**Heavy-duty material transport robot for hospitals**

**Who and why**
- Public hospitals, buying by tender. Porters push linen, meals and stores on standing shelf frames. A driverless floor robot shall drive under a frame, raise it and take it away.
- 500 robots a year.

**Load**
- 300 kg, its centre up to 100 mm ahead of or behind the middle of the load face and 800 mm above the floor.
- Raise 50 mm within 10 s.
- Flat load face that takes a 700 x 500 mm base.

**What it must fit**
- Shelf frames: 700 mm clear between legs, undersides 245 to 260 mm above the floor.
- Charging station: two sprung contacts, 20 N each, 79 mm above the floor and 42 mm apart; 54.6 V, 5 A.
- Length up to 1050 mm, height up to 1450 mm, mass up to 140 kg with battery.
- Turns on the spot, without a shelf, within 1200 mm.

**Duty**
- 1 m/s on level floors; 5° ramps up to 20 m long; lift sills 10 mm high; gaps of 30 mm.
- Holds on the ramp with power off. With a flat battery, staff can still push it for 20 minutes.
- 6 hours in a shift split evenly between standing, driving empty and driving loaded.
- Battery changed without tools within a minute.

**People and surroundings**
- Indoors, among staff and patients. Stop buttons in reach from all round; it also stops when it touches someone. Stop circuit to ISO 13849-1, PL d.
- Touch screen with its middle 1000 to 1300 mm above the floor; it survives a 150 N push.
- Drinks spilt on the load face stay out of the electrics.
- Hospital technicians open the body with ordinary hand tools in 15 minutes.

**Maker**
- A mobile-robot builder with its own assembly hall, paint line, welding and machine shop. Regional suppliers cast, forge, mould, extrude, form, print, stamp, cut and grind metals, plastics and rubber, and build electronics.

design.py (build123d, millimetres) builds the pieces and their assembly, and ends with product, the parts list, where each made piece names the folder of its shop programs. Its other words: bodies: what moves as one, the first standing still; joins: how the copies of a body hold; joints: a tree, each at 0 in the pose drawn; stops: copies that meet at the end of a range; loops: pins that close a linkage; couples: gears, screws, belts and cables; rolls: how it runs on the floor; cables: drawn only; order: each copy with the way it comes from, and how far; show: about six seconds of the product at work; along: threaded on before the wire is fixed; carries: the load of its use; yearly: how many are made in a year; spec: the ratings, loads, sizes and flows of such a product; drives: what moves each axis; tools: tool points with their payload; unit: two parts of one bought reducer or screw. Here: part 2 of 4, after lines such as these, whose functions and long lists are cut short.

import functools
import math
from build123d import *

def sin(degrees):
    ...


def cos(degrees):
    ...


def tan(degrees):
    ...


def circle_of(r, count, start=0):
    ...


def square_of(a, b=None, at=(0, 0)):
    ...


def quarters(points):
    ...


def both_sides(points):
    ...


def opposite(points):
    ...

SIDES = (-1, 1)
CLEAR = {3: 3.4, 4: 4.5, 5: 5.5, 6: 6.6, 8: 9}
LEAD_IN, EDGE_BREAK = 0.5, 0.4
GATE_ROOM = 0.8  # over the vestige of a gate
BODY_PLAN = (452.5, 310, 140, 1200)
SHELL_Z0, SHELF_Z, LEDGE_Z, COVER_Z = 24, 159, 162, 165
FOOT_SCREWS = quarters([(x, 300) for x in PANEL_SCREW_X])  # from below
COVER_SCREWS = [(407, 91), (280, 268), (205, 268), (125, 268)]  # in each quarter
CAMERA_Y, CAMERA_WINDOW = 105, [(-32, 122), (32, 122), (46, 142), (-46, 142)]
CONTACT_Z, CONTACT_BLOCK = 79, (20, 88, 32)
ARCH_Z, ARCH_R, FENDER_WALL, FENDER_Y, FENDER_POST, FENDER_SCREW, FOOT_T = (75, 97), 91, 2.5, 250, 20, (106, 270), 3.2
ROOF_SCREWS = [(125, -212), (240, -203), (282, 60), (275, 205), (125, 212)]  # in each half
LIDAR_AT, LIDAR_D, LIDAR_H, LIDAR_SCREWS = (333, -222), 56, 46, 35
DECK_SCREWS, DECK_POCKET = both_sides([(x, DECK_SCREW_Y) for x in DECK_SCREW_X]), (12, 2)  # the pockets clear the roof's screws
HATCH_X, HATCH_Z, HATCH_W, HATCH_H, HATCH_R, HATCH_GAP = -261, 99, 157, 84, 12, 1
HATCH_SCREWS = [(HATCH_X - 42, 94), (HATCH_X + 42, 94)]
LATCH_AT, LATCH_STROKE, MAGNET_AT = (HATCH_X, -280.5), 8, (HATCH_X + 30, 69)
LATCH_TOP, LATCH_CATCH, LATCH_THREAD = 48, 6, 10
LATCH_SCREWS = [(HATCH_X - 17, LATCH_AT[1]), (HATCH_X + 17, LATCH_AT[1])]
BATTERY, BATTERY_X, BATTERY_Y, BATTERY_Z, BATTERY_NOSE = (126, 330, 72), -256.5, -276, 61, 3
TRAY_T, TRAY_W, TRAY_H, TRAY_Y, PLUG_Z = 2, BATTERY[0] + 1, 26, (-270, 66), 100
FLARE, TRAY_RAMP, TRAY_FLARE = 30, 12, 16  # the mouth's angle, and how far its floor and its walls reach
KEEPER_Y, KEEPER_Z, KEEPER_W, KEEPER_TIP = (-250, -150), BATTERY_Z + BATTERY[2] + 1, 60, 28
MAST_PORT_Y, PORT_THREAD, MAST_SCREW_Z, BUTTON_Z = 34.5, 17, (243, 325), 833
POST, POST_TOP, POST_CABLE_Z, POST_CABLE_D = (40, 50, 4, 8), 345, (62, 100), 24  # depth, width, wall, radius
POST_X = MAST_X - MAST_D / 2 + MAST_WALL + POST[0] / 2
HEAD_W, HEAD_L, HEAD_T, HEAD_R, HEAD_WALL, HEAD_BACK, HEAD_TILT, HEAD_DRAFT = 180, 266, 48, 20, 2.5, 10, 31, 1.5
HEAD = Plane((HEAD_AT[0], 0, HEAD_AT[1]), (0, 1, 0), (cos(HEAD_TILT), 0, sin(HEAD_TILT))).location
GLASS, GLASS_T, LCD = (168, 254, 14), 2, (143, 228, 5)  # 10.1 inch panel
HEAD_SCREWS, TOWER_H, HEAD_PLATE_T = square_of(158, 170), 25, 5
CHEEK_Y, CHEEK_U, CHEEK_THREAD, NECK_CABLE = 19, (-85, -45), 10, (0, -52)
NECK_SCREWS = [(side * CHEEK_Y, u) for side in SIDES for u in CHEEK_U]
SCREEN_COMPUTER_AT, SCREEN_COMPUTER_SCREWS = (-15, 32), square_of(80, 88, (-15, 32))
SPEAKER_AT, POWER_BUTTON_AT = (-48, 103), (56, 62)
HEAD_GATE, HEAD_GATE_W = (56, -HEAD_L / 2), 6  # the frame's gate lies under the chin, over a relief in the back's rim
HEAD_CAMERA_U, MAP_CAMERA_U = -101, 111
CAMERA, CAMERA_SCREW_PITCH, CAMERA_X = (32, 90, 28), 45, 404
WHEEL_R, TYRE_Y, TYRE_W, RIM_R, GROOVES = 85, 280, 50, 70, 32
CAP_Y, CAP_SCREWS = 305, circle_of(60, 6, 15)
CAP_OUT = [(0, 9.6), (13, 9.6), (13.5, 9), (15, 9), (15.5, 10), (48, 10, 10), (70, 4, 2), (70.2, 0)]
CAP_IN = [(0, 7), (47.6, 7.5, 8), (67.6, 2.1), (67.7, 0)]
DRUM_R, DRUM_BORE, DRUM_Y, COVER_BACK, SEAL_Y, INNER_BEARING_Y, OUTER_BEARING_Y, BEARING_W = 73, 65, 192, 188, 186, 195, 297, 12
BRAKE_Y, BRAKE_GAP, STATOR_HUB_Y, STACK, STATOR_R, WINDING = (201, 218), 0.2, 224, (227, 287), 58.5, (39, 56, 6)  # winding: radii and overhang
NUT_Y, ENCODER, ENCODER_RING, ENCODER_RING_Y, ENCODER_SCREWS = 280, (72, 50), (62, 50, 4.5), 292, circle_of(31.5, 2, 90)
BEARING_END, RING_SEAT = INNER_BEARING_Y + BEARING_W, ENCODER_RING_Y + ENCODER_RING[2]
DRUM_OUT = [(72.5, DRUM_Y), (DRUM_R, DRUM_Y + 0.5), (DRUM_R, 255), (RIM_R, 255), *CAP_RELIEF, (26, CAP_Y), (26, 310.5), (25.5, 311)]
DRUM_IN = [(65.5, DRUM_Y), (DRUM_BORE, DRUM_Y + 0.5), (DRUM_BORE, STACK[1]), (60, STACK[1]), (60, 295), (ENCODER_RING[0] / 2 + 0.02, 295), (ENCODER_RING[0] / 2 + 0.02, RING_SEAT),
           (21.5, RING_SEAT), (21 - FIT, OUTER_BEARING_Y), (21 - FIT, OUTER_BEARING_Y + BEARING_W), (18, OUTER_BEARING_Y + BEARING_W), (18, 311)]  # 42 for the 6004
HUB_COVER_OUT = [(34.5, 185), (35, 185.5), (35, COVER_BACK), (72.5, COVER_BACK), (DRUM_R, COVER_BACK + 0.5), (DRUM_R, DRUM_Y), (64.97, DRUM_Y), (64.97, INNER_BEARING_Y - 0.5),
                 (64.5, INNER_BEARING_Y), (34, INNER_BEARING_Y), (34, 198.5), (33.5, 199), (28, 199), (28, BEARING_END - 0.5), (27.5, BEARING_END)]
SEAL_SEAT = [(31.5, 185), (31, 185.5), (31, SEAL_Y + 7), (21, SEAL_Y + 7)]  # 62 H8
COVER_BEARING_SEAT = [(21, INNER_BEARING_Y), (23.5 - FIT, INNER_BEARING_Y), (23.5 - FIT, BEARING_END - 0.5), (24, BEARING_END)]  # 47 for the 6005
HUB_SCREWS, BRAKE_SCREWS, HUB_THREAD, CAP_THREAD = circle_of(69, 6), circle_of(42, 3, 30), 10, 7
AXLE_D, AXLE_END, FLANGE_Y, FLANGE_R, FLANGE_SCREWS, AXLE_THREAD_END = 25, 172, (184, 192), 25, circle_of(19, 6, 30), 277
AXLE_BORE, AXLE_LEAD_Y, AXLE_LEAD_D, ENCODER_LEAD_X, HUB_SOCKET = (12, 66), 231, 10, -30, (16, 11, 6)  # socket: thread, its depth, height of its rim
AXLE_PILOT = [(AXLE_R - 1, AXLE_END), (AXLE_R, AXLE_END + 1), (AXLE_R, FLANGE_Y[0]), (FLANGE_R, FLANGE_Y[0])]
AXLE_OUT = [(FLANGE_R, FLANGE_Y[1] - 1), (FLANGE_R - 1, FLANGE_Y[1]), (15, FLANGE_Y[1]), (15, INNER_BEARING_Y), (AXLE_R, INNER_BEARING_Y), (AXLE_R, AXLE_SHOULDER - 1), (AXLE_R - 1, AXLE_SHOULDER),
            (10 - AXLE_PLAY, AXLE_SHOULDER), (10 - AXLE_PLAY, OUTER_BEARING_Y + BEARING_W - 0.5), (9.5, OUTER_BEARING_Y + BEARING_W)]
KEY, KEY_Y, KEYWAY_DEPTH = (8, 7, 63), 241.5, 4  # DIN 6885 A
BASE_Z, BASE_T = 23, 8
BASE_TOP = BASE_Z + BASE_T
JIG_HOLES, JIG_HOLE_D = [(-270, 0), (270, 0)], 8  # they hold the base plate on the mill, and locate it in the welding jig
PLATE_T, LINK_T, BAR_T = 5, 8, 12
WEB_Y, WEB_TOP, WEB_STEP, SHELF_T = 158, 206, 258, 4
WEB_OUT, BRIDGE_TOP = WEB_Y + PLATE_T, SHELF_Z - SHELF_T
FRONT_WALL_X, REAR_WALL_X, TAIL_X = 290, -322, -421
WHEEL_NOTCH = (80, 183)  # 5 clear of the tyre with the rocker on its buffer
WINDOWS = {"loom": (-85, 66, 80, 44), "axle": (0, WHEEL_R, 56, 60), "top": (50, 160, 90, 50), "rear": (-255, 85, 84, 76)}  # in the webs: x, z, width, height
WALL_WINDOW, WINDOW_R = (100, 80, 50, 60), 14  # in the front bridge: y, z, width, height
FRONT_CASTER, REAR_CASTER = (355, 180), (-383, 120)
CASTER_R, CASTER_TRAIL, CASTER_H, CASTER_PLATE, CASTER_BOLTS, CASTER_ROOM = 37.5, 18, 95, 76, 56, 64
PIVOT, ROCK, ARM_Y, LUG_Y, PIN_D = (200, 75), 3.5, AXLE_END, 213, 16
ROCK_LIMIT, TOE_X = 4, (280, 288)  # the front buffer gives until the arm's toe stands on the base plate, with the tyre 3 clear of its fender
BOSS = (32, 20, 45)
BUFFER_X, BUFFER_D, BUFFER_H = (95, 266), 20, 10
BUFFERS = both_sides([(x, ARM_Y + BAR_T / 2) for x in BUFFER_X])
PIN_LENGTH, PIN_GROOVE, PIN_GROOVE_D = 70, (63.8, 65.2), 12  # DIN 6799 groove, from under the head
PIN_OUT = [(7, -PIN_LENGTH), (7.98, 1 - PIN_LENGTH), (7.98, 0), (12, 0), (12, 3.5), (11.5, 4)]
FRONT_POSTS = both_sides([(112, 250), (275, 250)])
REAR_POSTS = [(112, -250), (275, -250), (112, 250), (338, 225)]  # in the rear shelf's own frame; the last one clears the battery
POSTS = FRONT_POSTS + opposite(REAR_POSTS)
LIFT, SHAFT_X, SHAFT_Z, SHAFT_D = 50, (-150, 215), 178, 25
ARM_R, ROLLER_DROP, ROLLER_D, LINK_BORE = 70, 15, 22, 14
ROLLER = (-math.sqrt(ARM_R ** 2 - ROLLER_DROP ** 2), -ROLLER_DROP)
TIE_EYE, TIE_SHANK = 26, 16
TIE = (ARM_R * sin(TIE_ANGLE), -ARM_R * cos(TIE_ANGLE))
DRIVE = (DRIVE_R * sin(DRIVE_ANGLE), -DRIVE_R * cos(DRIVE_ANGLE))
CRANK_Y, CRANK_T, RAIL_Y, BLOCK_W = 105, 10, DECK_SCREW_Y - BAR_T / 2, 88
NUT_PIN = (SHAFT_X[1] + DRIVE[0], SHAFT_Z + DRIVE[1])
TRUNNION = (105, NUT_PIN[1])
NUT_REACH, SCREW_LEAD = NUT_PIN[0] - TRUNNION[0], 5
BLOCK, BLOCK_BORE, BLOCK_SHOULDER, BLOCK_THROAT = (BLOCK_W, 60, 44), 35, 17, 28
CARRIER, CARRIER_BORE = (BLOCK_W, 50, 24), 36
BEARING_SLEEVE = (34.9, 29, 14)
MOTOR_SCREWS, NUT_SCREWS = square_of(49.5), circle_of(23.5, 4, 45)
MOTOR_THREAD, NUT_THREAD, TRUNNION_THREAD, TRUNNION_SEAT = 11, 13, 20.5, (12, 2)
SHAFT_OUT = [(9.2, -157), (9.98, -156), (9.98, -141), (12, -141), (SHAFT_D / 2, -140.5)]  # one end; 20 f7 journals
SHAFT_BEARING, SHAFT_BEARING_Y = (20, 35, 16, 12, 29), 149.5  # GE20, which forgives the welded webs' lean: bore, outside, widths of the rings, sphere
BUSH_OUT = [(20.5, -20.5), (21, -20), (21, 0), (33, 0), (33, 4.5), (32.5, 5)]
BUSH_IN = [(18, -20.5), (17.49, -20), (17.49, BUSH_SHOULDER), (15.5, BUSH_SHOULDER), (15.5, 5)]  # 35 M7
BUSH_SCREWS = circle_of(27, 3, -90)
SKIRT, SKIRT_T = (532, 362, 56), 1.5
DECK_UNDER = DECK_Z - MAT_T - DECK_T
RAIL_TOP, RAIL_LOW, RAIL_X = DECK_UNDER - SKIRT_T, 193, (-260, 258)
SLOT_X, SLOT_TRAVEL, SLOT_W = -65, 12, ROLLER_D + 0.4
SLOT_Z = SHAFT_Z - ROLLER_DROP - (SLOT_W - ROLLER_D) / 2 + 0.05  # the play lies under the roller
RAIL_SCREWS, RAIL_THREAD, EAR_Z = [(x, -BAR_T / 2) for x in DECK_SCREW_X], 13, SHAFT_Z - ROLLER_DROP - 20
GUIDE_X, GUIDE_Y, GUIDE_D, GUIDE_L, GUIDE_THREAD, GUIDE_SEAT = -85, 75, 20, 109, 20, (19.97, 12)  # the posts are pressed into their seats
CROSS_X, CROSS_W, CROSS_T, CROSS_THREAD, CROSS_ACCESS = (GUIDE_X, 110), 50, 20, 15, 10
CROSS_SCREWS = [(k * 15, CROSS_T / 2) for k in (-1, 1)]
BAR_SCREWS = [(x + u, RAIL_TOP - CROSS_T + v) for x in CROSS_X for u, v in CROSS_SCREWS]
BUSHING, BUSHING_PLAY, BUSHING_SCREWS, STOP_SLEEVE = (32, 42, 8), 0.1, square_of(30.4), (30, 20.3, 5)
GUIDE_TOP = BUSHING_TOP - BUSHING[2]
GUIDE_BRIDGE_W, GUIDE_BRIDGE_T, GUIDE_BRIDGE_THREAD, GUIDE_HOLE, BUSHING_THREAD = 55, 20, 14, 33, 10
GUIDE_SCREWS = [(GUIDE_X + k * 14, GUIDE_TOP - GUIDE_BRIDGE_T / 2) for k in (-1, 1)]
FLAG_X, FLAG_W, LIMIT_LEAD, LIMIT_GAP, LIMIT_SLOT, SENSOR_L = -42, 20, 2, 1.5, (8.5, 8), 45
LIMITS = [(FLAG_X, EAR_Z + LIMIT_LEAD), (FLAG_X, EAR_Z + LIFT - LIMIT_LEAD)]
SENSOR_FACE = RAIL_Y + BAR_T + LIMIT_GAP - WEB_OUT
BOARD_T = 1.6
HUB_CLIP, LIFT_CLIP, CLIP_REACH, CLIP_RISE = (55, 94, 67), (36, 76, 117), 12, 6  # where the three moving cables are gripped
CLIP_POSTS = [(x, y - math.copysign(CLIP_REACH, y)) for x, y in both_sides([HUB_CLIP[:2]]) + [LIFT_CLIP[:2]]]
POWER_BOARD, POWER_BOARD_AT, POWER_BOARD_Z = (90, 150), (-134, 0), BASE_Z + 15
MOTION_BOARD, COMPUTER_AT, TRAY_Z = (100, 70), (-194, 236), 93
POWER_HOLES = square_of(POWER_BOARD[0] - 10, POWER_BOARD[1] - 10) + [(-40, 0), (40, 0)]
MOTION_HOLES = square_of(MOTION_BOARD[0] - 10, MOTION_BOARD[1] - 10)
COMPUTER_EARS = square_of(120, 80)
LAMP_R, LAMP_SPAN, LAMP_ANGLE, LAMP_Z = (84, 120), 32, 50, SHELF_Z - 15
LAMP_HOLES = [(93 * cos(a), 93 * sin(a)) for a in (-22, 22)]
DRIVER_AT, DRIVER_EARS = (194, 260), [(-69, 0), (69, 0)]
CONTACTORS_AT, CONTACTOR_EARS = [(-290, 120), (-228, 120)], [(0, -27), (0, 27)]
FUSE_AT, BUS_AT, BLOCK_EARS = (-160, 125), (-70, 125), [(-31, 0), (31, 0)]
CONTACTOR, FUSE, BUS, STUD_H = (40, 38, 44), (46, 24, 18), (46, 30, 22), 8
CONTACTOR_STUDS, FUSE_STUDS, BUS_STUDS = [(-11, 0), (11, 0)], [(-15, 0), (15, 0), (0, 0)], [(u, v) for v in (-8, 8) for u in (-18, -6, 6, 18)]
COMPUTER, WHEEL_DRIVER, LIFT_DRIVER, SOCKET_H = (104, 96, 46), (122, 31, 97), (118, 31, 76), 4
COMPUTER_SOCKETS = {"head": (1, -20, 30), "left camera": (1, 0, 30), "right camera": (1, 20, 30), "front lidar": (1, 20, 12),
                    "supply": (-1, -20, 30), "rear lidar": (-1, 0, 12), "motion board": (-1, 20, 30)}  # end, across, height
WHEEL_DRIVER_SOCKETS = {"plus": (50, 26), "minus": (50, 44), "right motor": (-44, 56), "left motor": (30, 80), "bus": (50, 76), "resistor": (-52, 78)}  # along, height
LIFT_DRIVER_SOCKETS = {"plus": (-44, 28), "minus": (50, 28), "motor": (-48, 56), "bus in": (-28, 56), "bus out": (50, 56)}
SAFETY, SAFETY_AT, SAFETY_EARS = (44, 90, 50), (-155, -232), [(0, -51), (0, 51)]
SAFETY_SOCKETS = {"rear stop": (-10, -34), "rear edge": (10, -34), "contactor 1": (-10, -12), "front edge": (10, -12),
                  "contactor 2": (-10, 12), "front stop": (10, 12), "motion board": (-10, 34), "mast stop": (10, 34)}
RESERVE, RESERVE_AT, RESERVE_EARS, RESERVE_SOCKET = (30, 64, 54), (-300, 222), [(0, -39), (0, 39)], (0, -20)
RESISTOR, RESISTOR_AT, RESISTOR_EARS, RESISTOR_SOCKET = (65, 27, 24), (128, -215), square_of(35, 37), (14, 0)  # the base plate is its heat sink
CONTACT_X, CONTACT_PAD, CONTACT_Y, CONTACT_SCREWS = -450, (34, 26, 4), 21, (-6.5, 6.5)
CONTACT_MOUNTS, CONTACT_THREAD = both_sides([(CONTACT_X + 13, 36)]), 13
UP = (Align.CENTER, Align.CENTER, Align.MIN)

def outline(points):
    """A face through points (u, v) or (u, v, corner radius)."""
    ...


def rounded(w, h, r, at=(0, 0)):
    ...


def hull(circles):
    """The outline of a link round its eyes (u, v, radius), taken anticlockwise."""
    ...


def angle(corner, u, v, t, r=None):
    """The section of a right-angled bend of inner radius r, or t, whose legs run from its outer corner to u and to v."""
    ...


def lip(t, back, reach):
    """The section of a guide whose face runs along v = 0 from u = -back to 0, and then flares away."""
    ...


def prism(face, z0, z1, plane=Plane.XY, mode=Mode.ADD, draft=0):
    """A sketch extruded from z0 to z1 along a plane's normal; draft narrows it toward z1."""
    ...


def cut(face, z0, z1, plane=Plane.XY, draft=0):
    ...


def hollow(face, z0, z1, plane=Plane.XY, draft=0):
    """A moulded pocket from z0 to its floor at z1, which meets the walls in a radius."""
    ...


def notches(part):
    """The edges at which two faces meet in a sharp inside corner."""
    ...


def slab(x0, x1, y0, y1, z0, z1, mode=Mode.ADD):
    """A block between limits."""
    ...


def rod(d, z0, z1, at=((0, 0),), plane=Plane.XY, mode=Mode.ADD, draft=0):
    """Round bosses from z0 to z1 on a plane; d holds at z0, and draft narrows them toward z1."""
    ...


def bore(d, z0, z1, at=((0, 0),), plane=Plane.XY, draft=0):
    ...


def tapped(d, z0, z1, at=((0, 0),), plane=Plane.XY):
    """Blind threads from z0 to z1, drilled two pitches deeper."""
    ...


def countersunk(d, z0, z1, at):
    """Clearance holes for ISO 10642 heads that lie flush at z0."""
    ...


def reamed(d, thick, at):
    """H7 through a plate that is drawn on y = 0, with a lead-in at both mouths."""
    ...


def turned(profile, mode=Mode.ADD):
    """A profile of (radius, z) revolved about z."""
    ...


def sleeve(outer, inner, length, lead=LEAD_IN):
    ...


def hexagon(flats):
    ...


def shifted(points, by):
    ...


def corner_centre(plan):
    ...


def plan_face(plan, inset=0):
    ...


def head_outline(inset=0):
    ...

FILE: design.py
def camera_screws():
    """In the head's back: the stereo camera's two, then the mapping camera's."""
    return [(s * CAMERA_SCREW_PITCH / 2, HEAD_CAMERA_U) for s in SIDES] + [(s * 10, MAP_CAMERA_U) for s in SIDES]


def gate_relief(mode=Mode.SUBTRACT):
    prism(rounded(HEAD_GATE_W + 4, 4 * HEAD_WALL, 0, HEAD_GATE), 0, -GATE_ROOM, mode=mode, draft=30)


def make_head_back():
    outer, floor = -HEAD_BACK, HEAD_WALL - HEAD_BACK
    with BuildPart() as back:
        prism(head_outline(), 0, outer, draft=20)
        fillet(back.edges().group_by(Axis.Z)[0], 4)
        hollow(head_outline(HEAD_WALL), 0, floor, draft=20)
        gate_relief()
        rod(12, floor, TOWER_H, HEAD_SCREWS, draft=1)
        rod(10.5, floor, 0, camera_screws(), draft=2)
        rod(6, floor, 2, SCREEN_COMPUTER_SCREWS, draft=1)
        bore(8, outer, TOWER_H - HEAD_WALL, HEAD_SCREWS, draft=1)
        bore(CLEAR[3], outer, TOWER_H, HEAD_SCREWS + camera_screws())
        bore(6.6, outer, -HEAD_WALL, camera_screws(), draft=2)
        bore(2.4, 2, floor, SCREEN_COMPUTER_SCREWS, draft=0.6)
        bore(10, outer, floor, NECK_SCREWS)
        cut(rounded(22, 44, 8, NECK_CABLE), outer, floor)
        cut(rounded(12, 26, 2, POWER_BUTTON_AT), outer, floor)
        bore(2.5, outer, floor, shifted([(0, 0)] + circle_of(6, 6) + circle_of(12, 12), SPEAKER_AT))
    return back.part


def head_windows():
    """Notches in the frame's end walls, as (end, outline): the stereo camera looks down, the mapping camera up."""
    return [(end, outline([(-w - 1, -1), (w + 1, -1), (w, h, 3), (-w, h, 3)])) for end, w, h in ((-1, 40, 24), (1, 8, 18))]


def head_pane_place(end, size):
    """On the inside of an end wall, behind its notch."""
    z = size[1] / 2 + 0.5
    return HEAD * Plane((0, end * (HEAD_L / 2 - HEAD_WALL - z * tan(HEAD_DRAFT)), z), (1, 0, 0), (0, end, tan(HEAD_DRAFT))).location


def make_head_frame():
    seat = HEAD_T - GLASS_T
    ledge = seat - HEAD_WALL
    with BuildPart() as frame:
        prism(head_outline(), 0, HEAD_T, draft=HEAD_DRAFT)
        fillet(frame.edges().group_by(Axis.Z)[-1], 2.5)
        hollow(head_outline(HEAD_WALL), 0, ledge, draft=HEAD_DRAFT)
        cut(rounded(GLASS[0] + 1, GLASS[1] + 1, GLASS[2] + 0.5), seat, HEAD_T)
        cut(rounded(LCD[0] + 2, LCD[1] + 2, 1), ledge, seat)
        rod(6.4, ledge, TOWER_H + HEAD_PLATE_T, HEAD_SCREWS, draft=1)
        bore(2.4, TOWER_H + HEAD_PLATE_T, ledge, HEAD_SCREWS, draft=0.6)
        for end, window in head_windows():
            cut(window, -end * (HEAD_L / 2 - 8), -end * (HEAD_L / 2 + 1), Plane.XZ)
    return frame.part


# ================================================================ drive wheels, with the axle along z
def make_tyre():
    half = TYRE_W / 2
    with BuildPart() as tyre:
        turned([(RIM_R + 0.6, -half), (WHEEL_R, -half, 8), (WHEEL_R, half, 8), (RIM_R + 0.6, half), (RIM_R, half - 0.6), (RIM_R, 0.6 - half)])
        # each groove widens toward the side wall, so that it leaves the mould
        grooves = [Solid.extrude(Plane.YZ.offset(WHEEL_R - 2) * outline([(0, s * 4), (1.5, s * 4), (8, s * (half + 1)), (0, s * (half + 1))]), (4, 0, 0)) for s in SIDES]
        with PolarLocations(0, GROOVES):
            add(grooves, mode=Mode.SUBTRACT)
    return tyre.part


def make_wheel_cap():
    with BuildPart() as cap:
        turned(CAP_OUT + CAP_IN[::-1])
        rod(9, 0, 8, CAP_SCREWS, draft=-1)
        turned(CAP_OUT + [(0, 0)], Mode.INTERSECT)
        bore(6.2, 2, 10, CAP_SCREWS, draft=-1)
        bore(CLEAR[3], 0, 2, CAP_SCREWS)
    return cap.part


def make_hub_drum():
    with BuildPart() as drum:
        turned(DRUM_OUT + DRUM_IN[::-1])
        tapped(4, DRUM_Y, DRUM_Y + HUB_THREAD, HUB_SCREWS)
        tapped(3, CAP_Y, CAP_Y - CAP_THREAD, CAP_SCREWS)
    return drum.part


def make_hub_cover():
    with BuildPart() as cover:
        turned(HUB_COVER_OUT + (SEAL_SEAT + COVER_BEARING_SEAT)[::-1])
        bore(CLEAR[4], COVER_BACK, INNER_BEARING_Y, HUB_SCREWS + BRAKE_SCREWS)
    return cover.part


def key_outline():
    return hull([(0, KEY_Y + s * (KEY[2] - KEY[0]) / 2, KEY[0] / 2) for s in SIDES])


def make_axle():
    """Its pilot and flange are bolted to the rocker, and the seal runs on the flange. Its nut clamps stator, brake and 6005 to its shoulder."""
    thread, deep, _ = HUB_SOCKET
    with BuildPart() as axle:
        turned([(0, AXLE_END)] + AXLE_PILOT + AXLE_OUT + [(0, AXLE_OUT[-1][1])])
        bore(AXLE_BORE[0], AXLE_END, AXLE_END + AXLE_BORE[1])
        bore(thread - 1, AXLE_END, AXLE_END + deep + 2)
        bore(thread, AXLE_END, AXLE_END + deep)  # M16 x 1
        bore(6, *FLANGE_Y, FLANGE_SCREWS)
        cut(key_outline(), AXLE_D / 2 - KEYWAY_DEPTH, 20, Plane.YZ)
        bore(AXLE_LEAD_D, -20, 0, [(0, AXLE_LEAD_Y)], Plane.YZ)  # the leads of stator, brake and encoder enter the bore here
    return axle.part


def make_hub_socket():
    thread, deep, rim = HUB_SOCKET
    with BuildPart() as socket:
        turned([(0, deep - 1), (thread / 2, deep - 1), (thread / 2, 0), (10, 0), (10, -rim), (7, -rim), (7, 1 - rim), (0, 1 - rim)])
        slab(-1, 1, 6, 7.5, -rim, 1 - rim)  # keys the plug
    return socket.part


def make_key():
    with BuildPart() as key:
        prism(key_outline(), AXLE_D / 2 - KEYWAY_DEPTH, AXLE_D / 2 - KEYWAY_DEPTH + KEY[1], Plane.YZ)
    return key.part


def keyed_bore(z0, z1):
    """H7, with a lead-in at z0."""
    bore(AXLE_D, z0, z1)
    bore(AXLE_D + 2 * LEAD_IN, z0, z0 + LEAD_IN, draft=45)
    slab(0, AXLE_D / 2 + 3.3, -KEY[0] / 2, KEY[0] / 2, z0, z1, Mode.SUBTRACT)


def make_stator():
    """Its hub stops on the brake's; its far face has a recess for the axle's nut and a spigot for the encoder."""
    (z0, z1), (r0, r1, over), spigot = STACK, WINDING, ENCODER[1] / 2
    with BuildPart() as stator:
        turned([(10, STATOR_HUB_Y), (20, STATOR_HUB_Y), (20, z0), (r0, z0), (r0, z0 - over, 3), (r1, z0 - over, 3), (r1, z0), (STATOR_R, z0), (STATOR_R, z1), (r1, z1),
                (r1, z1 + over, 3), (r0, z1 + over, 3), (r0, z1), (spigot, z1), (spigot, z1 + BOARD_T), (spigot - 2, z1 + BOARD_T), (spigot - 2, NUT_Y), (10, NUT_Y)])
        bore(3.5, z0, z1, circle_of(STATOR_R, 27))
        keyed_bore(STATOR_HUB_Y, NUT_Y)
        slab(3 - r0, 0, -5.5, 5.5, STATOR_HUB_Y, AXLE_LEAD_Y + 6, Mode.SUBTRACT)  # the leads' window
        bore(7, AXLE_LEAD_Y, z1, [(ENCODER_LEAD_X, 0)])
        bore(3, z1, z1 - 7, ENCODER_SCREWS)
    return stator.part


def make_rotor():
    return sleeve(2 * DRUM_BORE, 2 * STATOR_R + 1, STACK[1] - STACK[0], 1)


def make_brake_body():
    """Its hub bears on the 6005's inner ring, and it is recessed over that bearing's boss."""
    (face, back), recess = BRAKE_Y, BEARING_END + 1
    with BuildPart() as brake:
        turned([(10, BEARING_END), (15.5, BEARING_END), (15.5, recess), (29, recess), (29, face), (61, face), (61, face + 4), (62, face + 4), (62, back, 1), (20, back),
                (20, STATOR_HUB_Y), (10, STATOR_HUB_Y)])
        keyed_bore(BEARING_END, STATOR_HUB_Y)
    return brake.part


def make_brake_disc():
    with BuildPart() as disc:
        rod(118, INNER_BEARING_Y, BRAKE_Y[0] - BRAKE_GAP)
        bore(68.2, INNER_BEARING_Y, BRAKE_Y[0])
        bore(4, INNER_BEARING_Y, BRAKE_Y[0], BRAKE_SCREWS)
    return disc.part


def make_encoder_head():
    """It lies on the far side of the stator from the brake's coil, and reads the ring's face across 1."""
    with BuildPart() as head:
        add(sleeve(ENCODER[0], ENCODER[1] + 0.1, BOARD_T, 0.2))
        slab(25.5, 30.5, -2.5, 2.5, BOARD_T, ENCODER_RING_Y - STACK[1] - 1)
        bore(3.2, 0, BOARD_T, ENCODER_SCREWS)
    return head.part


def make_encoder_ring():
    return sleeve(*ENCODER_RING)


def make_lock_nut(d, outer, length):
    """DIN 981."""
    with BuildPart() as nut:
        add(sleeve(outer, d, length))
        with PolarLocations(outer / 2, 4):
            Box(4, 4, length, align=UP, mode=Mode.SUBTRACT)
    return nut.part


def bearing_rings(d, outer, width):
    race = d + 0.32 * (outer - d)
    return sleeve(race, d, width), sleeve(outer, race + 0.1, width)


# ================================================================ frame
def base_threads():
    """Tapped holes of the base plate, by size."""
    m4 = quarters([FENDER_SCREW]) + both_sides(shifted(DRIVER_EARS, DRIVER_AT)) + shifted(COMPUTER_EARS, COMPUTER_AT) + switchgear_screws() + CLIP_POSTS
    return {4: m4 + shifted(RESISTOR_EARS, RESISTOR_AT), 5: POSTS, 6: BUFFERS}


def switchgear_screws():
    units = [(CONTACTOR_EARS, at) for at in CONTACTORS_AT] + [(BLOCK_EARS, FUSE_AT), (BLOCK_EARS, BUS_AT), (SAFETY_EARS, SAFETY_AT), (RESERVE_EARS, RESERVE_AT)]
    return [p for ears, at in units for p in shifted(ears, at)]


def make_base_plate(broken=True):
    with BuildPart() as base:
        prism(plan_face(BODY_PLAN, 0.8), BASE_Z, BASE_TOP)
        for s in SIDES:
            cut(rounded(2 * WHEEL_NOTCH[0], 200, 10, (0, s * (WHEEL_NOTCH[1] + 100))), BASE_Z, BASE_TOP)
            cut(hull([(x, s * REAR_CASTER[1], CASTER_ROOM) for x in (REAR_CASTER[0] - 100, REAR_CASTER[0])]), BASE_Z, BASE_TOP)
        bore(2 * CASTER_ROOM, BASE_Z, BASE_TOP, both_sides([FRONT_CASTER]))
        if broken:
            chamfer(base.edges().filter_by(Plane.XY), EDGE_BREAK)
        bore(JIG_HOLE_D, BASE_Z, BASE_TOP, JIG_HOLES)
        for d, places in base_threads().items():
            bore(d, BASE_Z, BASE_TOP, places)
        bore(4.2, BASE_Z, BASE_TOP, shifted(POWER_HOLES, POWER_BOARD_AT))
        countersunk(4, BASE_Z, BASE_TOP, LATCH_SCREWS + FOOT_SCREWS)
    return base.part


def web(side):
    """A side member, drawn on y = 0. The right one bridges the battery."""
    tail, sill, lintel, jamb = CASTER_H + LINK_T, BATTERY_Z - TRAY_T, KEEPER_Z + PLATE_T, BATTERY_X + TRAY_W / 2 + 4.5
    step = -WEB_STEP if side > 0 else -314
    edge = [(REAR_WALL_X, BASE_TOP), (FRONT_WALL_X, BASE_TOP), (FRONT_WALL_X, BRIDGE_TOP), (WEB_STEP, BRIDGE_TOP, 3), (WEB_STEP, WEB_TOP, 10), (step, WEB_TOP, 10),
            (step, BRIDGE_TOP, 3), (TAIL_X + 6, BRIDGE_TOP, 4), (TAIL_X + 6, tail), (REAR_WALL_X, tail)]
    if side < 0:
        edge += [(REAR_WALL_X, lintel, 3), (jamb, lintel, 3), (jamb, sill), (REAR_WALL_X, sill)]
    windows = [window for name, window in WINDOWS.items() if side > 0 or name != "rear"]
    with BuildPart() as plate:
        prism(outline(edge), 0, PLATE_T, Plane.XZ)
        for x, z, w, h in windows:
            cut(rounded(w, h, WINDOW_R, (x, z)), 0, PLATE_T, Plane.XZ)
        holes = {42.3: SHAFTS, 5: [p for at in SHAFTS for p in shifted(BUSH_SCREWS, at)], CLEAR[8]: GUIDE_SCREWS, 26: ROLLERS, 22: [TRUNNION, NUT_PIN]}  # 26 and 22: ways for the driver
        for d, places in holes.items():
            bore(d, 0, PLATE_T, places, Plane.XZ)
        for x, z in LIMITS * (side > 0):
            cut(hull([(x, z + s * LIMIT_SLOT[1] / 2, LIMIT_SLOT[0] / 2) for s in SIDES]), 0, PLATE_T, Plane.XZ)
        reamed(PIN_D, PLATE_T, [PIVOT])
    return plate.part


def make_right_web():
    return web(-1)


def make_left_web():
    return web(1)


def post_outline(grow=0):
    return rounded(POST[0] + 2 * grow, POST[1] + 2 * grow, POST[3] + grow, (POST_X, 0))


def chassis_camera_screws():
    return both_sides([(CAMERA_X, CAMERA_Y + s * CAMERA_SCREW_PITCH / 2) for s in SIDES])


def make_front_bridge():
    under = BRIDGE_TOP - PLATE_T
    with BuildPart() as bridge:
        prism(angle((FRONT_WALL_X, BRIDGE_TOP), 430, BASE_TOP, PLATE_T), -WEB_OUT, WEB_OUT, Plane.XZ)
        prism(plan_face(BODY_PLAN, 26), BASE_TOP, BRIDGE_TOP, mode=Mode.INTERSECT)
        cut(rounded(POST[0] + 0.4, POST[1] + 0.4, POST[3] - 1, (POST_X + 0.2, 0)), under, BRIDGE_TOP)  # the post is set against its rear edge
        for s in SIDES:
            cut(rounded(*WALL_WINDOW[2:], WINDOW_R, (s * WALL_WINDOW[0], WALL_WINDOW[1])), FRONT_WALL_X, FRONT_WALL_X + PLATE_T, Plane.YZ)
        bore(CLEAR[3], under, BRIDGE_TOP, chassis_camera_screws())
        bore(5.5, under, BRIDGE_TOP, both_sides(COVER_SCREWS[:1]))
    return bridge.part


def make_rear_bridge():
    top, nose = CASTER_H + LINK_T, CONTACT_X + 6
    half = [(REAR_WALL_X + 5, WEB_OUT + 8), (TAIL_X, WEB_OUT + 8, 8), (TAIL_X, 52, 5), (nose, 46, 5)]
    with BuildPart() as bridge:
        prism(angle((REAR_WALL_X, top), nose, BASE_TOP, LINK_T, 12), -200, 200, Plane.XZ)
        prism(outline(half + [(x, -y, *r) for x, y, *r in half[::-1]]), BASE_TOP, top, mode=Mode.INTERSECT)
        for y, w, h in [(s * REAR_CASTER[1], 64, 66) for s in SIDES] + [(0, 70, 54)]:  # room for the casters, and a cable way
            cut(rounded(w, 2 * h, 12, (y, 0)), REAR_WALL_X - LINK_T, REAR_WALL_X, Plane.YZ)
        bore(8, CASTER_H, top, both_sides(square_of(CASTER_BOLTS, at=REAR_CASTER)))
        bore(CLEAR[4], CASTER_H, top, CONTACT_MOUNTS)
    return bridge.part


def make_rib():
    x, z = TRUNNION
    with BuildPart() as rib:
        prism(outline([(x - 50, BASE_TOP), (FRONT_WALL_X, BASE_TOP), (FRONT_WALL_X, 52), (x + 55, 52, 15), (x + 18, z + 20, 18), (x - 18, z + 20, 18), (x - 50, BASE_TOP + 8)]), 0, LINK_T, Plane.XZ)
        reamed(LINK_BORE, LINK_T, [TRUNNION])
    return rib.part


def make_pivot_lug():
    x, z = PIVOT
    with BuildPart() as lug:
        prism(outline([(x - 30, BASE_TOP), (x + 30, BASE_TOP), (x + 18, z + 20, 16), (x - 18, z + 20, 16)]), 0, LINK_T, Plane.XZ)
        reamed(PIN_D, LINK_T, [PIVOT])
    return lug.part


def make_mast_post():
    rear = POST_X - POST[0] / 2
    with BuildPart() as post:
        prism(post_outline(), BASE_TOP, POST_TOP)
        cut(post_outline(-POST[2]), BASE_TOP, POST_TOP)
        bore(CLEAR[8], rear, POST_X, [(0, z) for z in MAST_SCREW_Z], Plane.YZ)
        bore(POST_CABLE_D, rear, POST_X, [(0, z) for z in POST_CABLE_Z], Plane.YZ)
    return post.part


def make_mast_nut_bar():
    """It lies in the post, behind the mast's two screws."""
    wall, foot = POST_X - POST[0] / 2 + POST[2], MAST_SCREW_Z[0] - 15
    with BuildPart() as bar:
        prism(rounded(20, POST_TOP - foot, 2, (0, (POST_TOP + foot) / 2)), wall, wall + LINK_T, Plane.YZ)
        bore(8, wall, wall + LINK_T, [(0, z) for z in MAST_SCREW_Z], Plane.YZ)
    return bar.part


def plug_screws():
    return [(BATTERY_X + s * 26, PLUG_Z) for s in SIDES]


def make_battery_tray():
    """Its floor and walls flare at the mouth, and lead in a pack that is offered low or up to 10 aside."""
    t, floor, half, (mouth, back) = TRAY_T, BATTERY_Z - TRAY_T, TRAY_W / 2, TRAY_Y
    sill = Plane((BATTERY_X, mouth, BATTERY_Z), (0, -1, 0), (-1, 0, 0))
    ramp = Plane((LATCH_AT[0], mouth, BATTERY_Z), (1, 0, 0), (0, -sin(FLARE), cos(FLARE)))
    with BuildPart() as tray:
        for s in SIDES:
            prism(angle((BATTERY_X + s * (half + t), floor), BATTERY_X, floor + TRAY_H, t), -mouth - 4, 6 - back, Plane.XZ)
            prism(lip(t, 5, TRAY_FLARE), -s * (BATTERY_Z + 3), -s * (floor + TRAY_H), Plane((BATTERY_X + s * half, mouth, 0), (0, -1, 0), (0, 0, -s)))
        prism(lip(t, 5, TRAY_RAMP), 3 - half, half - 3, sill)
        cut(rounded(20, 20, 2, (0, -15)), -t, 0, ramp)  # for the latch
        prism(angle((back + t, floor), back - 10, PLUG_Z + 22, t), BATTERY_X - 50, BATTERY_X + 50, Plane.YZ)
        cut(rounded(36, 20, 3, (BATTERY_X, PLUG_Z)), -back, -back - t, Plane.XZ)
        bore(CLEAR[4], -back, -back - t, plug_screws(), Plane.XZ)
    return tray.part


def make_battery_keeper():
    """It leads the pack in under the right web, and keeps it level on the way out until its handle is clear of the body."""
    with BuildPart() as keeper:
        prism(lip(PLATE_T, KEEPER_Y[1] - KEEPER_Y[0], KEEPER_TIP), -KEEPER_W / 2, KEEPER_W / 2, Plane((BATTERY_X, KEEPER_Y[0], KEEPER_Z), (0, -1, 0), (1, 0, 0)))
    return keeper.part


def lamp_place(end, side):
    cx, cy = corner_centre(BODY_PLAN)
    return Location((end * cx, side * cy, LAMP_Z - BOARD_T), math.degrees(math.atan2(side * sin(LAMP_ANGLE), end * cos(LAMP_ANGLE))))


def lamp_screws(end):
    return [tuple((lamp_place(end, side) * Pos(u, v)).position)[:2] for side in SIDES for u, v in LAMP_HOLES]


def make_shelf():
    """Drawn for the front; turned half round it serves at the rear."""
    with BuildPart() as shelf:
        prism(plan_face(BODY_PLAN, 32), BRIDGE_TOP, SHELF_Z)
        cut(outline([(-500, -400), (102, -400), (102, -178), (272, -178, 6), (272, 152), (320, 152, 4), (320, 178, 4), (102, 178), (102, 400), (-500, 400)]), BRIDGE_TOP, SHELF_Z)
        cut(rounded(120, 64, 10, (POST_X + 32, 0)), BRIDGE_TOP, SHELF_Z)
        holes = {4: both_sides(COVER_SCREWS) + ROOF_SCREWS, CLEAR[5]: FRONT_POSTS + REAR_POSTS[-1:], CLEAR[3]: square_of(LIDAR_SCREWS, at=LIDAR_AT), 14: [LIDAR_AT],
                 4.2: lamp_screws(1), 7: chassis_camera_screws()}
        for d, places in holes.items():
            bore(d, BRIDGE_TOP, SHELF_Z, places)
    return shelf.part


# ================================================================ rockers and casters
def on_arm(x, z, turn):
    """The point of the level arm that comes to (x, z) when the rocker has turned so far."""
    u, v = x - PIVOT[0], z - PIVOT[1]
    return PIVOT[0] + u * cos(turn) - v * sin(turn), PIVOT[1] + u * sin(turn) + v * cos(turn)


def arm_underside(x):
    """Its height at x: it meets the far edge of a buffer at each end of the travel."""
    (x0, z0), (x1, z1) = [on_arm(at + s * BUFFER_D / 2, BASE_TOP + BUFFER_H, s * ROCK) for s, at in zip(SIDES, BUFFER_X)]
    return z0 + (z1 - z0) * (x - x0) / (x1 - x0)


def make_rocker_arm():
    """Once a buffer has given, its toe or its heel lands on the base plate as the hard stop."""
    pad, nose, heel, knee = CASTER_H + LINK_T, FRONT_CASTER[0] + CASTER_PLATE / 2, -31, 284
    back, tip = [on_arm(x, BASE_TOP, ROCK_LIMIT) for x in TOE_X]
    with BuildPart() as arm:
        prism(outline([(heel, arm_underside(heel), 24), (back[0], arm_underside(back[0]), 3), (*back, 1), (*tip, 1), (knee + 4, pad, 8), (nose - 4, pad), (nose - 4, pad + 10, 4),
                       (knee - 6, pad + 26, 40), (PIVOT[0], 112, 100), (heel, 116, 24)]), 0, BAR_T, Plane.XZ)
        reamed(AXLE_D, BAR_T, [(0, WHEEL_R)])  # both faces are masked from the powder round it
        bore(CLEAR[6], 0, BAR_T, shifted(FLANGE_SCREWS, (0, WHEEL_R)), Plane.XZ)
        bore(BOSS[0] + 0.3, 0, BAR_T, [PIVOT], Plane.XZ)
    return arm.part


def make_pivot_boss():
    return sleeve(*BOSS)


def make_caster_pad():
    with BuildPart() as pad:
        prism(rounded(CASTER_PLATE, CASTER_PLATE, 8), 0, LINK_T)
        bore(8, 0, LINK_T, square_of(CASTER_BOLTS))
    return pad.part


def make_pivot_pin():
    with BuildPart() as pin:
        turned([(0, -PIN_LENGTH)] + PIN_OUT + [(0, PIN_OUT[-1][1])])
        turned([(PIN_GROOVE_D / 2, -PIN_GROOVE[0]), (PIN_D, -PIN_GROOVE[0]), (PIN_D, -PIN_GROOVE[1]), (PIN_GROOVE_D / 2, -PIN_GROOVE[1])], Mode.SUBTRACT)
    return pin.part


def make_flanged_bush(d, outer, length, flange, thick):
    """The flange stands on z = 0, and the body goes down."""
    with BuildPart() as bush:
        turned([(d / 2, -length), (outer / 2 - 0.3, -length), (outer / 2, 0.5 - length), (outer / 2, 0), (flange / 2, 0), (flange / 2, thick), (d / 2, thick)])
    return bush.part


def make_e_clip():
    with BuildPart() as clip:
        add(sleeve(23, 12, 1.3, 0.1))
        cut(outline([(0, -5), (12, -7), (12, 7), (0, 5)]), 0, 1.3)
    return clip.part


def make_buffer():
    with BuildPart() as buffer:
        rod(BUFFER_D, 0, BUFFER_H)
        rod(6, 0, -BASE_T)
    return buffer.part


def make_caster_plate():
    with BuildPart() as plate:
        prism(rounded(CASTER_PLATE, CASTER_PLATE, 8), CASTER_H - 4, CASTER_H)
        turned([(22, CASTER_H - 4), (30, CASTER_H - 4), (30, CASTER_H - 10, 2), (22, CASTER_H - 10)])
        bore(CLEAR[8], CASTER_H - 4, CASTER_H, square_of(CASTER_BOLTS))
    return plate.part


def make_caster_fork():
    with BuildPart() as fork:
        turned([(0, 78), (29, 78, 2), (29, CASTER_H - 10.1), (21.9, CASTER_H - 10.1), (21.9, CASTER_H - 4.1), (0, CASTER_H - 4.1)])
        prism(outline([(24, 79), (-27, 79), (-CASTER_TRAIL - 15, CASTER_R - 14, 12), (-CASTER_TRAIL + 12, CASTER_R - 14, 12)]), -4.5, 4.5, Plane.XZ)
        bore(12.1, -5, 5, [(-CASTER_TRAIL, CASTER_R)], Plane.XZ)
    return fork.part


def make_caster_wheels():
    half = [(0, 21), (10, 21), (10, 19), (26, 19), (28, 23), (CASTER_R, 23, 4), (CASTER_R, 5, 3), (6, 5)]
    with BuildPart() as wheels:
        turned(half + [(r, -z, *k) for r, z, *k in half[::-1]])
    return wheels.part


# ================================================================ lift
def make_lever_shaft():
    with BuildPart() as shaft:
        turned([(0, SHAFT_OUT[0][1])] + SHAFT_OUT + [(r, -z) for r, z in SHAFT_OUT[::-1]] + [(0, -SHAFT_OUT[0][1])])
    return shaft.part

def make_bell_crank():
    with BuildPart() as crank:
        prism(hull([(0, 0, 22), (*ROLLER, 13), (*TIE, 13)]), 0, CRANK_T, Plane.XZ)
        bore(SHAFT_D + 0.3, 0, CRANK_T, plane=Plane.XZ)
        reamed(10, CRANK_T, [ROLLER])
        bore(10, 0, CRANK_T, [TIE], Plane.XZ)  # M10
    return crank.part


def make_drive_crank():
    with BuildPart() as crank:
        prism(hull([(0, 0, 24), (*DRIVE, 15)]), 0, LINK_T, Plane.XZ)
        bore(SHAFT_D + 0.3, 0, LINK_T, plane=Plane.XZ)
        reamed(LINK_BORE, LINK_T, [DRIVE])
    return crank.part


def make_tie_rod():
    """Its slim shank passes over the loop of the wheel's cable."""
    eyes = [(x, 0) for x in SHAFT_X]
    with BuildPart() as tie:
        prism(hull([(*eye, TIE_SHANK / 2) for eye in eyes]), 0, LINK_T, Plane.XZ)
        rod(TIE_EYE, 0, LINK_T, eyes, Plane.XZ)
        fillet(notches(tie), TIE_EYE / 2)
        reamed(LINK_BORE, LINK_T, eyes)
    return tie.part


def make_shaft_bush():
    with BuildPart() as bush:
        turned(BUSH_OUT + BUSH_IN[::-1])
        bore(CLEAR[5], 0, BUSH_OUT[-1][1], BUSH_SCREWS)
    return bush.part


def shaft_bearing_rings():
    d, outer, inner_w, outer_w, sphere = SHAFT_BEARING
    with BuildPart() as ball:
        Sphere(sphere / 2)
        slab(-outer, outer, -outer, outer, -inner_w / 2, inner_w / 2, Mode.INTERSECT)
        bore(d, -inner_w / 2, inner_w / 2)
    with BuildPart() as race:
        rod(outer, -outer_w / 2, outer_w / 2)
        Sphere(sphere / 2 + 0.02, mode=Mode.SUBTRACT)
    return ball.part, race.part


def trunnion_threads():
    """Each pin's shoulder is let in, so that its thread carries no shear."""
    for s in SIDES:
        bore(TRUNNION_SEAT[0], s * BLOCK_W / 2, s * (BLOCK_W / 2 - TRUNNION_SEAT[1]), plane=Plane.YZ)
        tapped(10, s * BLOCK_W / 2, s * (BLOCK_W / 2 - TRUNNION_THREAD), plane=Plane.YZ)


def make_bearing_block():
    half = BLOCK[2] / 2
    with BuildPart() as block:
        Box(*BLOCK)
        bore(BLOCK_BORE, -half, BLOCK_SHOULDER)  # H7 for two 7202
        bore(BLOCK_BORE + 1, -half, 0.5 - half, draft=45)
        bore(BLOCK_THROAT, BLOCK_SHOULDER, half)
        tapped(5, -half, MOTOR_THREAD - half, MOTOR_SCREWS)
        trunnion_threads()
    return block.part


def make_nut_carrier():
    half = CARRIER[2] / 2
    with BuildPart() as carrier:
        Box(*CARRIER)
        bore(CARRIER_BORE, -half, half)  # H7 for the SFU2005 nut
        bore(CARRIER_BORE + 1, half, half - 0.5, draft=45)
        tapped(6, half, half - NUT_THREAD, NUT_SCREWS)
        trunnion_threads()
    return carrier.part


def make_bearing_sleeve():
    return sleeve(*BEARING_SLEEVE)


def make_ball_screw():
    with BuildPart() as screw:
        turned([(0, -44), (5.5, -44), (6, -43.5), (6, -12), (7.5, -12), (7.5, BLOCK_SHOULDER), (10, BLOCK_SHOULDER), (10, NUT_REACH + 26), (9, NUT_REACH + 27), (0, NUT_REACH + 27)])
        slab(-7, 7, 4.5, 7, -44, -20, Mode.SUBTRACT)  # the driving flat
    return screw.part


def make_ball_nut():
    face = CARRIER[2] / 2
    with BuildPart() as nut:
        rod(58, face, face + 10)
        slab(-30, 30, -22, 22, face, face + 10, Mode.INTERSECT)
        rod(CARRIER_BORE - 0.03, face - 32, face)
        bore(20.1, face - 32, face + 10)
        bore(CLEAR[6], face, face + 10, NUT_SCREWS + circle_of(23.5, 2))
    return nut.part


def make_lift_gearmotor():
    face = -BLOCK[2] / 2
    with BuildPart() as motor:
        prism(rounded(60, 60, 4), face - 8, face)
        # pilot, planetary gearbox, motor, brake, encoder cap
        turned([(0, face + 3), (17.45, face + 3), (17.45, face - 8), (28.5, face - 8), (28.5, face - 54), (27, face - 54), (27, face - 56), (28.5, face - 56), (28.5, face - 118),
                (26, face - 118), (26, face - 144), (21, face - 144), (21, face - 160, 3), (0, face - 160)])
        bore(22.1, face + 3, face - 26)
        bore(CLEAR[5], face - 8, face, MOTOR_SCREWS)
        slab(-9, 9, 26, 40, face - 112, face - 88)  # socket
    return motor.part


def make_lift_motor_output():
    with BuildPart() as output:
        rod(22, -47.9, -20)
        with BuildSketch(Plane.XY.offset(-45)):
            Circle(6.01)
            with Locations((0, 7.51)):
                Rectangle(14, 6, mode=Mode.SUBTRACT)
        extrude(amount=25, mode=Mode.SUBTRACT)
    return output.part


def make_shoulder_screw(length):
    """ISO 7379: the shoulder stands on z = 0."""
    with BuildPart() as screw:
        turned([(0, -16), (4.3, -16), (5, -15.3), (5, 0), (5.98, 0), (5.98, length), (9, length), (9, length + 9, 1), (0, length + 9)])
        cut(hexagon(6), length + 4, length + 9)
    return screw.part


def make_cam_follower():
    """KR22: the stud's shoulder stands on z = 0."""
    with BuildPart() as follower:
        turned([(0, -23), (4.4, -23), (5, -22.4), (5, 0), (8.5, 0), (8.5, 0.6), (ROLLER_D / 2, 0.6, 0.3), (ROLLER_D / 2, 12.6, 0.3), (8.5, 12.6), (8.5, 13.2), (0, 13.2)])
        cut(hexagon(5), 9, 13.2)
    return follower.part


def rail_slot(x, grow=0):
    return hull([(x + SLOT_X + s * SLOT_TRAVEL / 2, SLOT_Z, SLOT_W / 2 + grow) for s in SIDES])


def make_lift_rail(stock=0):
    """stock: what the laser leaves in the slots for the mill."""
    rear, front = [[(x - 24, EAR_Z, 10), (x + 24, EAR_Z, 10), (x + 42, RAIL_LOW, 10)] for x in (SHAFT_X[0] + SLOT_X, SHAFT_X[1] + SLOT_X)]
    flag = [(FLAG_X + s * FLAG_W / 2, z, r) for s, z, r in ((-1, RAIL_LOW, 6), (-1, EAR_Z, 2), (1, EAR_Z, 2), (1, RAIL_LOW, 6))]
    edge = [(RAIL_X[0], RAIL_TOP), (RAIL_X[0], RAIL_LOW, 6), *rear, *flag, (front[0][0] - 18, RAIL_LOW, 10), *front, (RAIL_X[1], RAIL_LOW, 6), (RAIL_X[1], RAIL_TOP)]
    with BuildPart() as rail:
        prism(outline(edge), 0, BAR_T, Plane.XZ)
        for x in SHAFT_X:
            cut(rail_slot(x, -stock), 0, BAR_T, Plane.XZ)
        tapped(6, RAIL_TOP, RAIL_TOP - RAIL_THREAD, RAIL_SCREWS)
        bore(CLEAR[8], 0, BAR_T, BAR_SCREWS, Plane.XZ)
    return rail.part


def make_cross_bar():
    """Bolted between the rails. The bushings' screws are tightened through it, once the posts have set their pitch."""
    posts, (seat, deep) = both_sides([(0, GUIDE_Y)]), GUIDE_SEAT
    with BuildPart() as bar:
        slab(-CROSS_W / 2, CROSS_W / 2, -RAIL_Y, RAIL_Y, 0, CROSS_T)
        countersunk(8, CROSS_T, 0, posts)
        bore(seat, 0, deep, posts)
        bore(seat + 2 * LEAD_IN, 0, LEAD_IN, posts, draft=45)
        bore(CROSS_ACCESS, 0, CROSS_T, shifted(bushing_screws(), (-GUIDE_X, 0)))
        for s in SIDES:
            tapped(8, s * RAIL_Y, s * (RAIL_Y - CROSS_THREAD), CROSS_SCREWS, Plane.XZ)
    return bar.part


def make_guide_post():
    with BuildPart() as post:
        turned([(0, 0), (GUIDE_D / 2 - 0.5, 0), (GUIDE_D / 2, 0.5), (GUIDE_D / 2, GUIDE_L - 0.5), (GUIDE_D / 2 - 0.5, GUIDE_L), (0, GUIDE_L)])
        tapped(8, 0, GUIDE_THREAD)
        tapped(8, GUIDE_L, GUIDE_L - GUIDE_THREAD)
    return post.part


def make_linear_bushing():
    outer, length, flange = BUSHING
    with BuildPart() as bushing:
        prism(rounded(42, 42, 5), 0, flange)
        rod(outer, flange - length, 0)
        bore(GUIDE_D + BUSHING_PLAY, flange - length, flange)
        bore(CLEAR[5], 0, flange, BUSHING_SCREWS)
    return bushing.part


def make_stop_sleeve():
    return sleeve(*STOP_SLEEVE)


def bushing_screws():
    return both_sides(shifted(BUSHING_SCREWS, (GUIDE_X, GUIDE_Y)))


def make_guide_bridge():
    """Both hard stops of the lift bear on it."""
    under = GUIDE_TOP - GUIDE_BRIDGE_T
    with BuildPart() as bridge:
        prism(rounded(GUIDE_BRIDGE_W, 2 * WEB_Y, 0, (GUIDE_X, 0)), under, GUIDE_TOP)
        bore(GUIDE_HOLE, under, GUIDE_TOP, both_sides([(GUIDE_X, GUIDE_Y)]))
        tapped(5, GUIDE_TOP, GUIDE_TOP - BUSHING_THREAD, bushing_screws())
        for s in SIDES:
            tapped(8, s * WEB_Y, s * (WEB_Y - GUIDE_BRIDGE_THREAD), GUIDE_SCREWS, Plane.XZ)
    return bridge.part


def make_stop_washer():
    return make_round(BUSHING[0], PLATE_T, CLEAR[8])


def make_skirt():
    """It closes the well under the raised deck."""
    x, y, low = SKIRT[0] / 2, SKIRT[1] / 2, DECK_UNDER - SKIRT[2]
    with BuildPart() as skirt:
        slab(5 - x, x - 5, 5 - y, y - 5, RAIL_TOP, DECK_UNDER)
        for s in SIDES:
            prism(angle((s * x, DECK_UNDER), s * (x - 10), low, SKIRT_T), 5 - y, y - 5, Plane.XZ)
            prism(angle((s * y, DECK_UNDER), s * (y - 10), low, SKIRT_T), 5 - x, x - 5, Plane.YZ)
        cut(rounded(40, 2 * (WEB_TOP + 2 - low), 2, (15 - WEB_Y - 30, low)), -x, 5 - x, Plane.YZ)  # passes over the right web
        bore(CLEAR[6], RAIL_TOP, DECK_UNDER, DECK_SCREWS)
    return skirt.part


def make_limit_sensor():
    with BuildPart() as sensor:
        rod(8, SENSOR_FACE, SENSOR_FACE + SENSOR_L)
    return sensor.part


# ================================================================ electrics
def board(face, holes):
    with BuildPart() as part:
        prism(face, 0, BOARD_T)
        bore(3.2, 0, BOARD_T, holes)
    return part.part


def make_power_board():
    return board(rounded(*POWER_BOARD, 3), POWER_HOLES)


def make_motion_board():
    return board(rounded(*MOTION_BOARD, 3), MOTION_HOLES)


def make_lamp_board():
    with BuildSketch() as sketch:
        Circle(LAMP_R[1])
        Circle(LAMP_R[0], mode=Mode.SUBTRACT)
        add(outline([(0, 0), (200, -200 * tan(LAMP_SPAN)), (200, 200 * tan(LAMP_SPAN))]), mode=Mode.INTERSECT)
    return board(sketch.sketch.face(), LAMP_HOLES)


def make_electronics_tray():
    with BuildPart() as tray:
        prism(rounded(134, 94, 6), 0, TRAY_T)
        bore(CLEAR[4], 0, TRAY_T, COMPUTER_EARS)
        bore(4.2, 0, TRAY_T, MOTION_HOLES)
    return tray.part


def eared_case(size, foot, ears, fins=0, studs=(), sockets=()):
    """A bought unit's case on a 2 mm mounting plate; sockets are planes that look out of it."""
    with BuildPart() as case:
        prism(rounded(*foot, 3), 0, 2)
        prism(rounded(*size[:2], 2), 2, size[2])
        bore(CLEAR[4], 0, 2, ears)
        if fins:
            with Locations((0, 0, size[2])), GridLocations(size[0] / (fins + 1), 1, fins, 1):
                Box(4, size[1], 16, mode=Mode.SUBTRACT)
        if studs:
            rod(7, size[2], size[2] + STUD_H, studs)
        for plane in sockets:  # keyed by a cut corner
            prism(outline([(-6, -7), (6, -7), (6, 4), (3, 7), (-6, 7)]), 0, SOCKET_H, plane)
    return case.part


def computer_sockets():
    return {name: Plane((end * COMPUTER[0] / 2, y, z), (0, 0, 1), (end, 0, 0)) for name, (end, y, z) in COMPUTER_SOCKETS.items()}


def driver_sockets(places, side):
    """They look toward the middle of the robot."""
    return {name: Plane((x, -side * WHEEL_DRIVER[1] / 2, z), (0, 0, 1), (0, -side, 0)) for name, (x, z) in places.items()}


def top_socket(size, at):
    return Plane((*at, size[2]), (1, 0, 0), (0, 0, 1))


def safety_sockets():
    return {name: top_socket(SAFETY, at) for name, at in SAFETY_SOCKETS.items()}


def make_safety_controller():
    return eared_case(SAFETY, (SAFETY[0], 112), SAFETY_EARS, sockets=safety_sockets().values())


def make_release_battery():
    return eared_case(RESERVE, (RESERVE[0], 90), RESERVE_EARS, sockets=[top_socket(RESERVE, RESERVE_SOCKET)])


def make_computer():
    return eared_case(COMPUTER, (134, 96), COMPUTER_EARS, 11, sockets=computer_sockets().values())


def make_wheel_driver():
    return eared_case(WHEEL_DRIVER, (150, 31), DRIVER_EARS, 12, sockets=driver_sockets(WHEEL_DRIVER_SOCKETS, -1).values())


def make_lift_driver():
    return eared_case(LIFT_DRIVER, (150, 31), DRIVER_EARS, 12, sockets=driver_sockets(LIFT_DRIVER_SOCKETS, 1).values())


def make_braking_resistor():
    return eared_case(RESISTOR, (RESISTOR[0], 48), RESISTOR_EARS, sockets=[top_socket(RESISTOR, RESISTOR_SOCKET)])


def make_contactor():
    return eared_case(CONTACTOR, (40, 64), CONTACTOR_EARS, studs=CONTACTOR_STUDS)


def make_fuse_holder():
    return eared_case(FUSE, (72, 24), BLOCK_EARS, studs=FUSE_STUDS)


def make_bus_block():
    return eared_case(BUS, (72, 30), BLOCK_EARS, studs=BUS_STUDS)


def make_battery():
    w, length, h = BATTERY
    nose, top, handle = -BATTERY_Y - length, BATTERY_Z + h, BATTERY_Y + 0.42 * length
    with BuildPart() as pack:
        prism(rounded(w, h, 5, (BATTERY_X, BATTERY_Z + h / 2)), -BATTERY_Y, nose, Plane.XZ)
        chamfer(pack.edges().group_by(Axis.Y)[-1], BATTERY_NOSE)
        cut(rounded(41, 17, 3, (BATTERY_X, PLUG_Z)), nose, nose + 9, Plane.XZ)
        cut(rounded(45, 21, 5, (BATTERY_X, PLUG_Z)), nose, nose + 2, Plane.XZ, draft=45)
        cut(rounded(70, 100, 12, (BATTERY_X, handle)), top - 28, top)
        prism(rounded(18, 8, 3, (BATTERY_X, top - 4)), -handle - 50, 50 - handle, Plane.XZ)  # the handle lies flush in its well
        bore(5, -BATTERY_Y, -BATTERY_Y - 12, HATCH_SCREWS, Plane.XZ)
    return pack.part


def make_battery_plug():
    face = -BATTERY_Y - BATTERY[1]
    with BuildPart() as plug:
        prism(rounded(64, 26, 3, (BATTERY_X, PLUG_Z)), face, -TRAY_Y[1], Plane.XZ)
        prism(rounded(40, 16, 3, (BATTERY_X, PLUG_Z)), face, face + 5, Plane.XZ)
        prism(rounded(40, 16, 3, (BATTERY_X, PLUG_Z)), face + 5, face + 8, Plane.XZ, draft=30)
        rod(8, -TRAY_Y[1], -TRAY_Y[1] - 8, [(BATTERY_X + s * 10, PLUG_Z) for s in SIDES], Plane.XZ)
        bore(4, -TRAY_Y[1], 9 - TRAY_Y[1], plug_screws(), Plane.XZ)
    return plug.part


def make_latch_body():
    with BuildPart() as body:
        prism(rounded(44, 16, 3), BASE_TOP, LATCH_TOP)
        slab(-9, 9, -5, 5, BASE_TOP + 2, LATCH_TOP - 3, Mode.SUBTRACT)
        slab(-7, 7, -3.7, 3.7, LATCH_TOP - 3, LATCH_TOP, Mode.SUBTRACT)
        bore(4, BASE_TOP, BASE_TOP + LATCH_THREAD, shifted(LATCH_SCREWS, opposite([LATCH_AT])[0]))
    return body.part


def make_latch_bolt():
    """It stands before the pack. Its ramp starts at the height of the hatch's sill and lets the pack in; a finger presses the ramp to let it out."""
    top, toe, neck = BATTERY_Z + LATCH_CATCH, HATCH_Z - HATCH_H / 2 - HATCH_GAP, LATCH_TOP + LATCH_STROKE + 1.5
    with BuildPart() as bolt:
        prism(outline([(-3.6, LATCH_TOP - 4), (3.6, LATCH_TOP - 4), (3.6, top), (-2, top), (-23, toe), (-23, toe - 2), (-9, neck), (-3.6, neck)]), -6.9, 6.9, Plane.YZ)
        slab(-8.9, 8.9, -4.9, 4.9, BASE_TOP + 2 + LATCH_STROKE, LATCH_TOP - 3)
    return bolt.part


def make_edge_trim(w, h):
    """U-section strip round a window in a 5 mm plate, drawn on y = 0."""
    lip, grip = 1.2, 3
    with BuildPart() as trim:
        prism(rounded(w + 2 * grip, h + 2 * grip, WINDOW_R + grip), -lip, PLATE_T + lip, Plane.XZ)
        cut(Face(rounded(w + 20, h + 20, 1).outer_wire(), [rounded(w, h, WINDOW_R).outer_wire()]), 0, PLATE_T, Plane.XZ)
        cut(rounded(w - 2 * lip, h - 2 * lip, WINDOW_R - lip), -lip, PLATE_T + lip, Plane.XZ)
    return trim.part


def make_cable_clip():
    """The cable runs along x, beside the screw."""
    with BuildPart() as clip:
        prism(rounded(9, CLIP_REACH + 4.5, 0, (0, (CLIP_REACH - 4.5) / 2)), 0, 1.5)
        rod(2 * CLIP_RISE + 0.4, -4.5, 4.5, [(CLIP_REACH, CLIP_RISE)], Plane.YZ)
        bore(9, -4.5, 4.5, [(CLIP_REACH, CLIP_RISE)], Plane.YZ)
        bore(CLEAR[4], 0, 1.5)
    return clip.part


def contact_screws():
    return [(s * CONTACT_Y, CONTACT_Z + v) for s in SIDES for v in CONTACT_SCREWS]
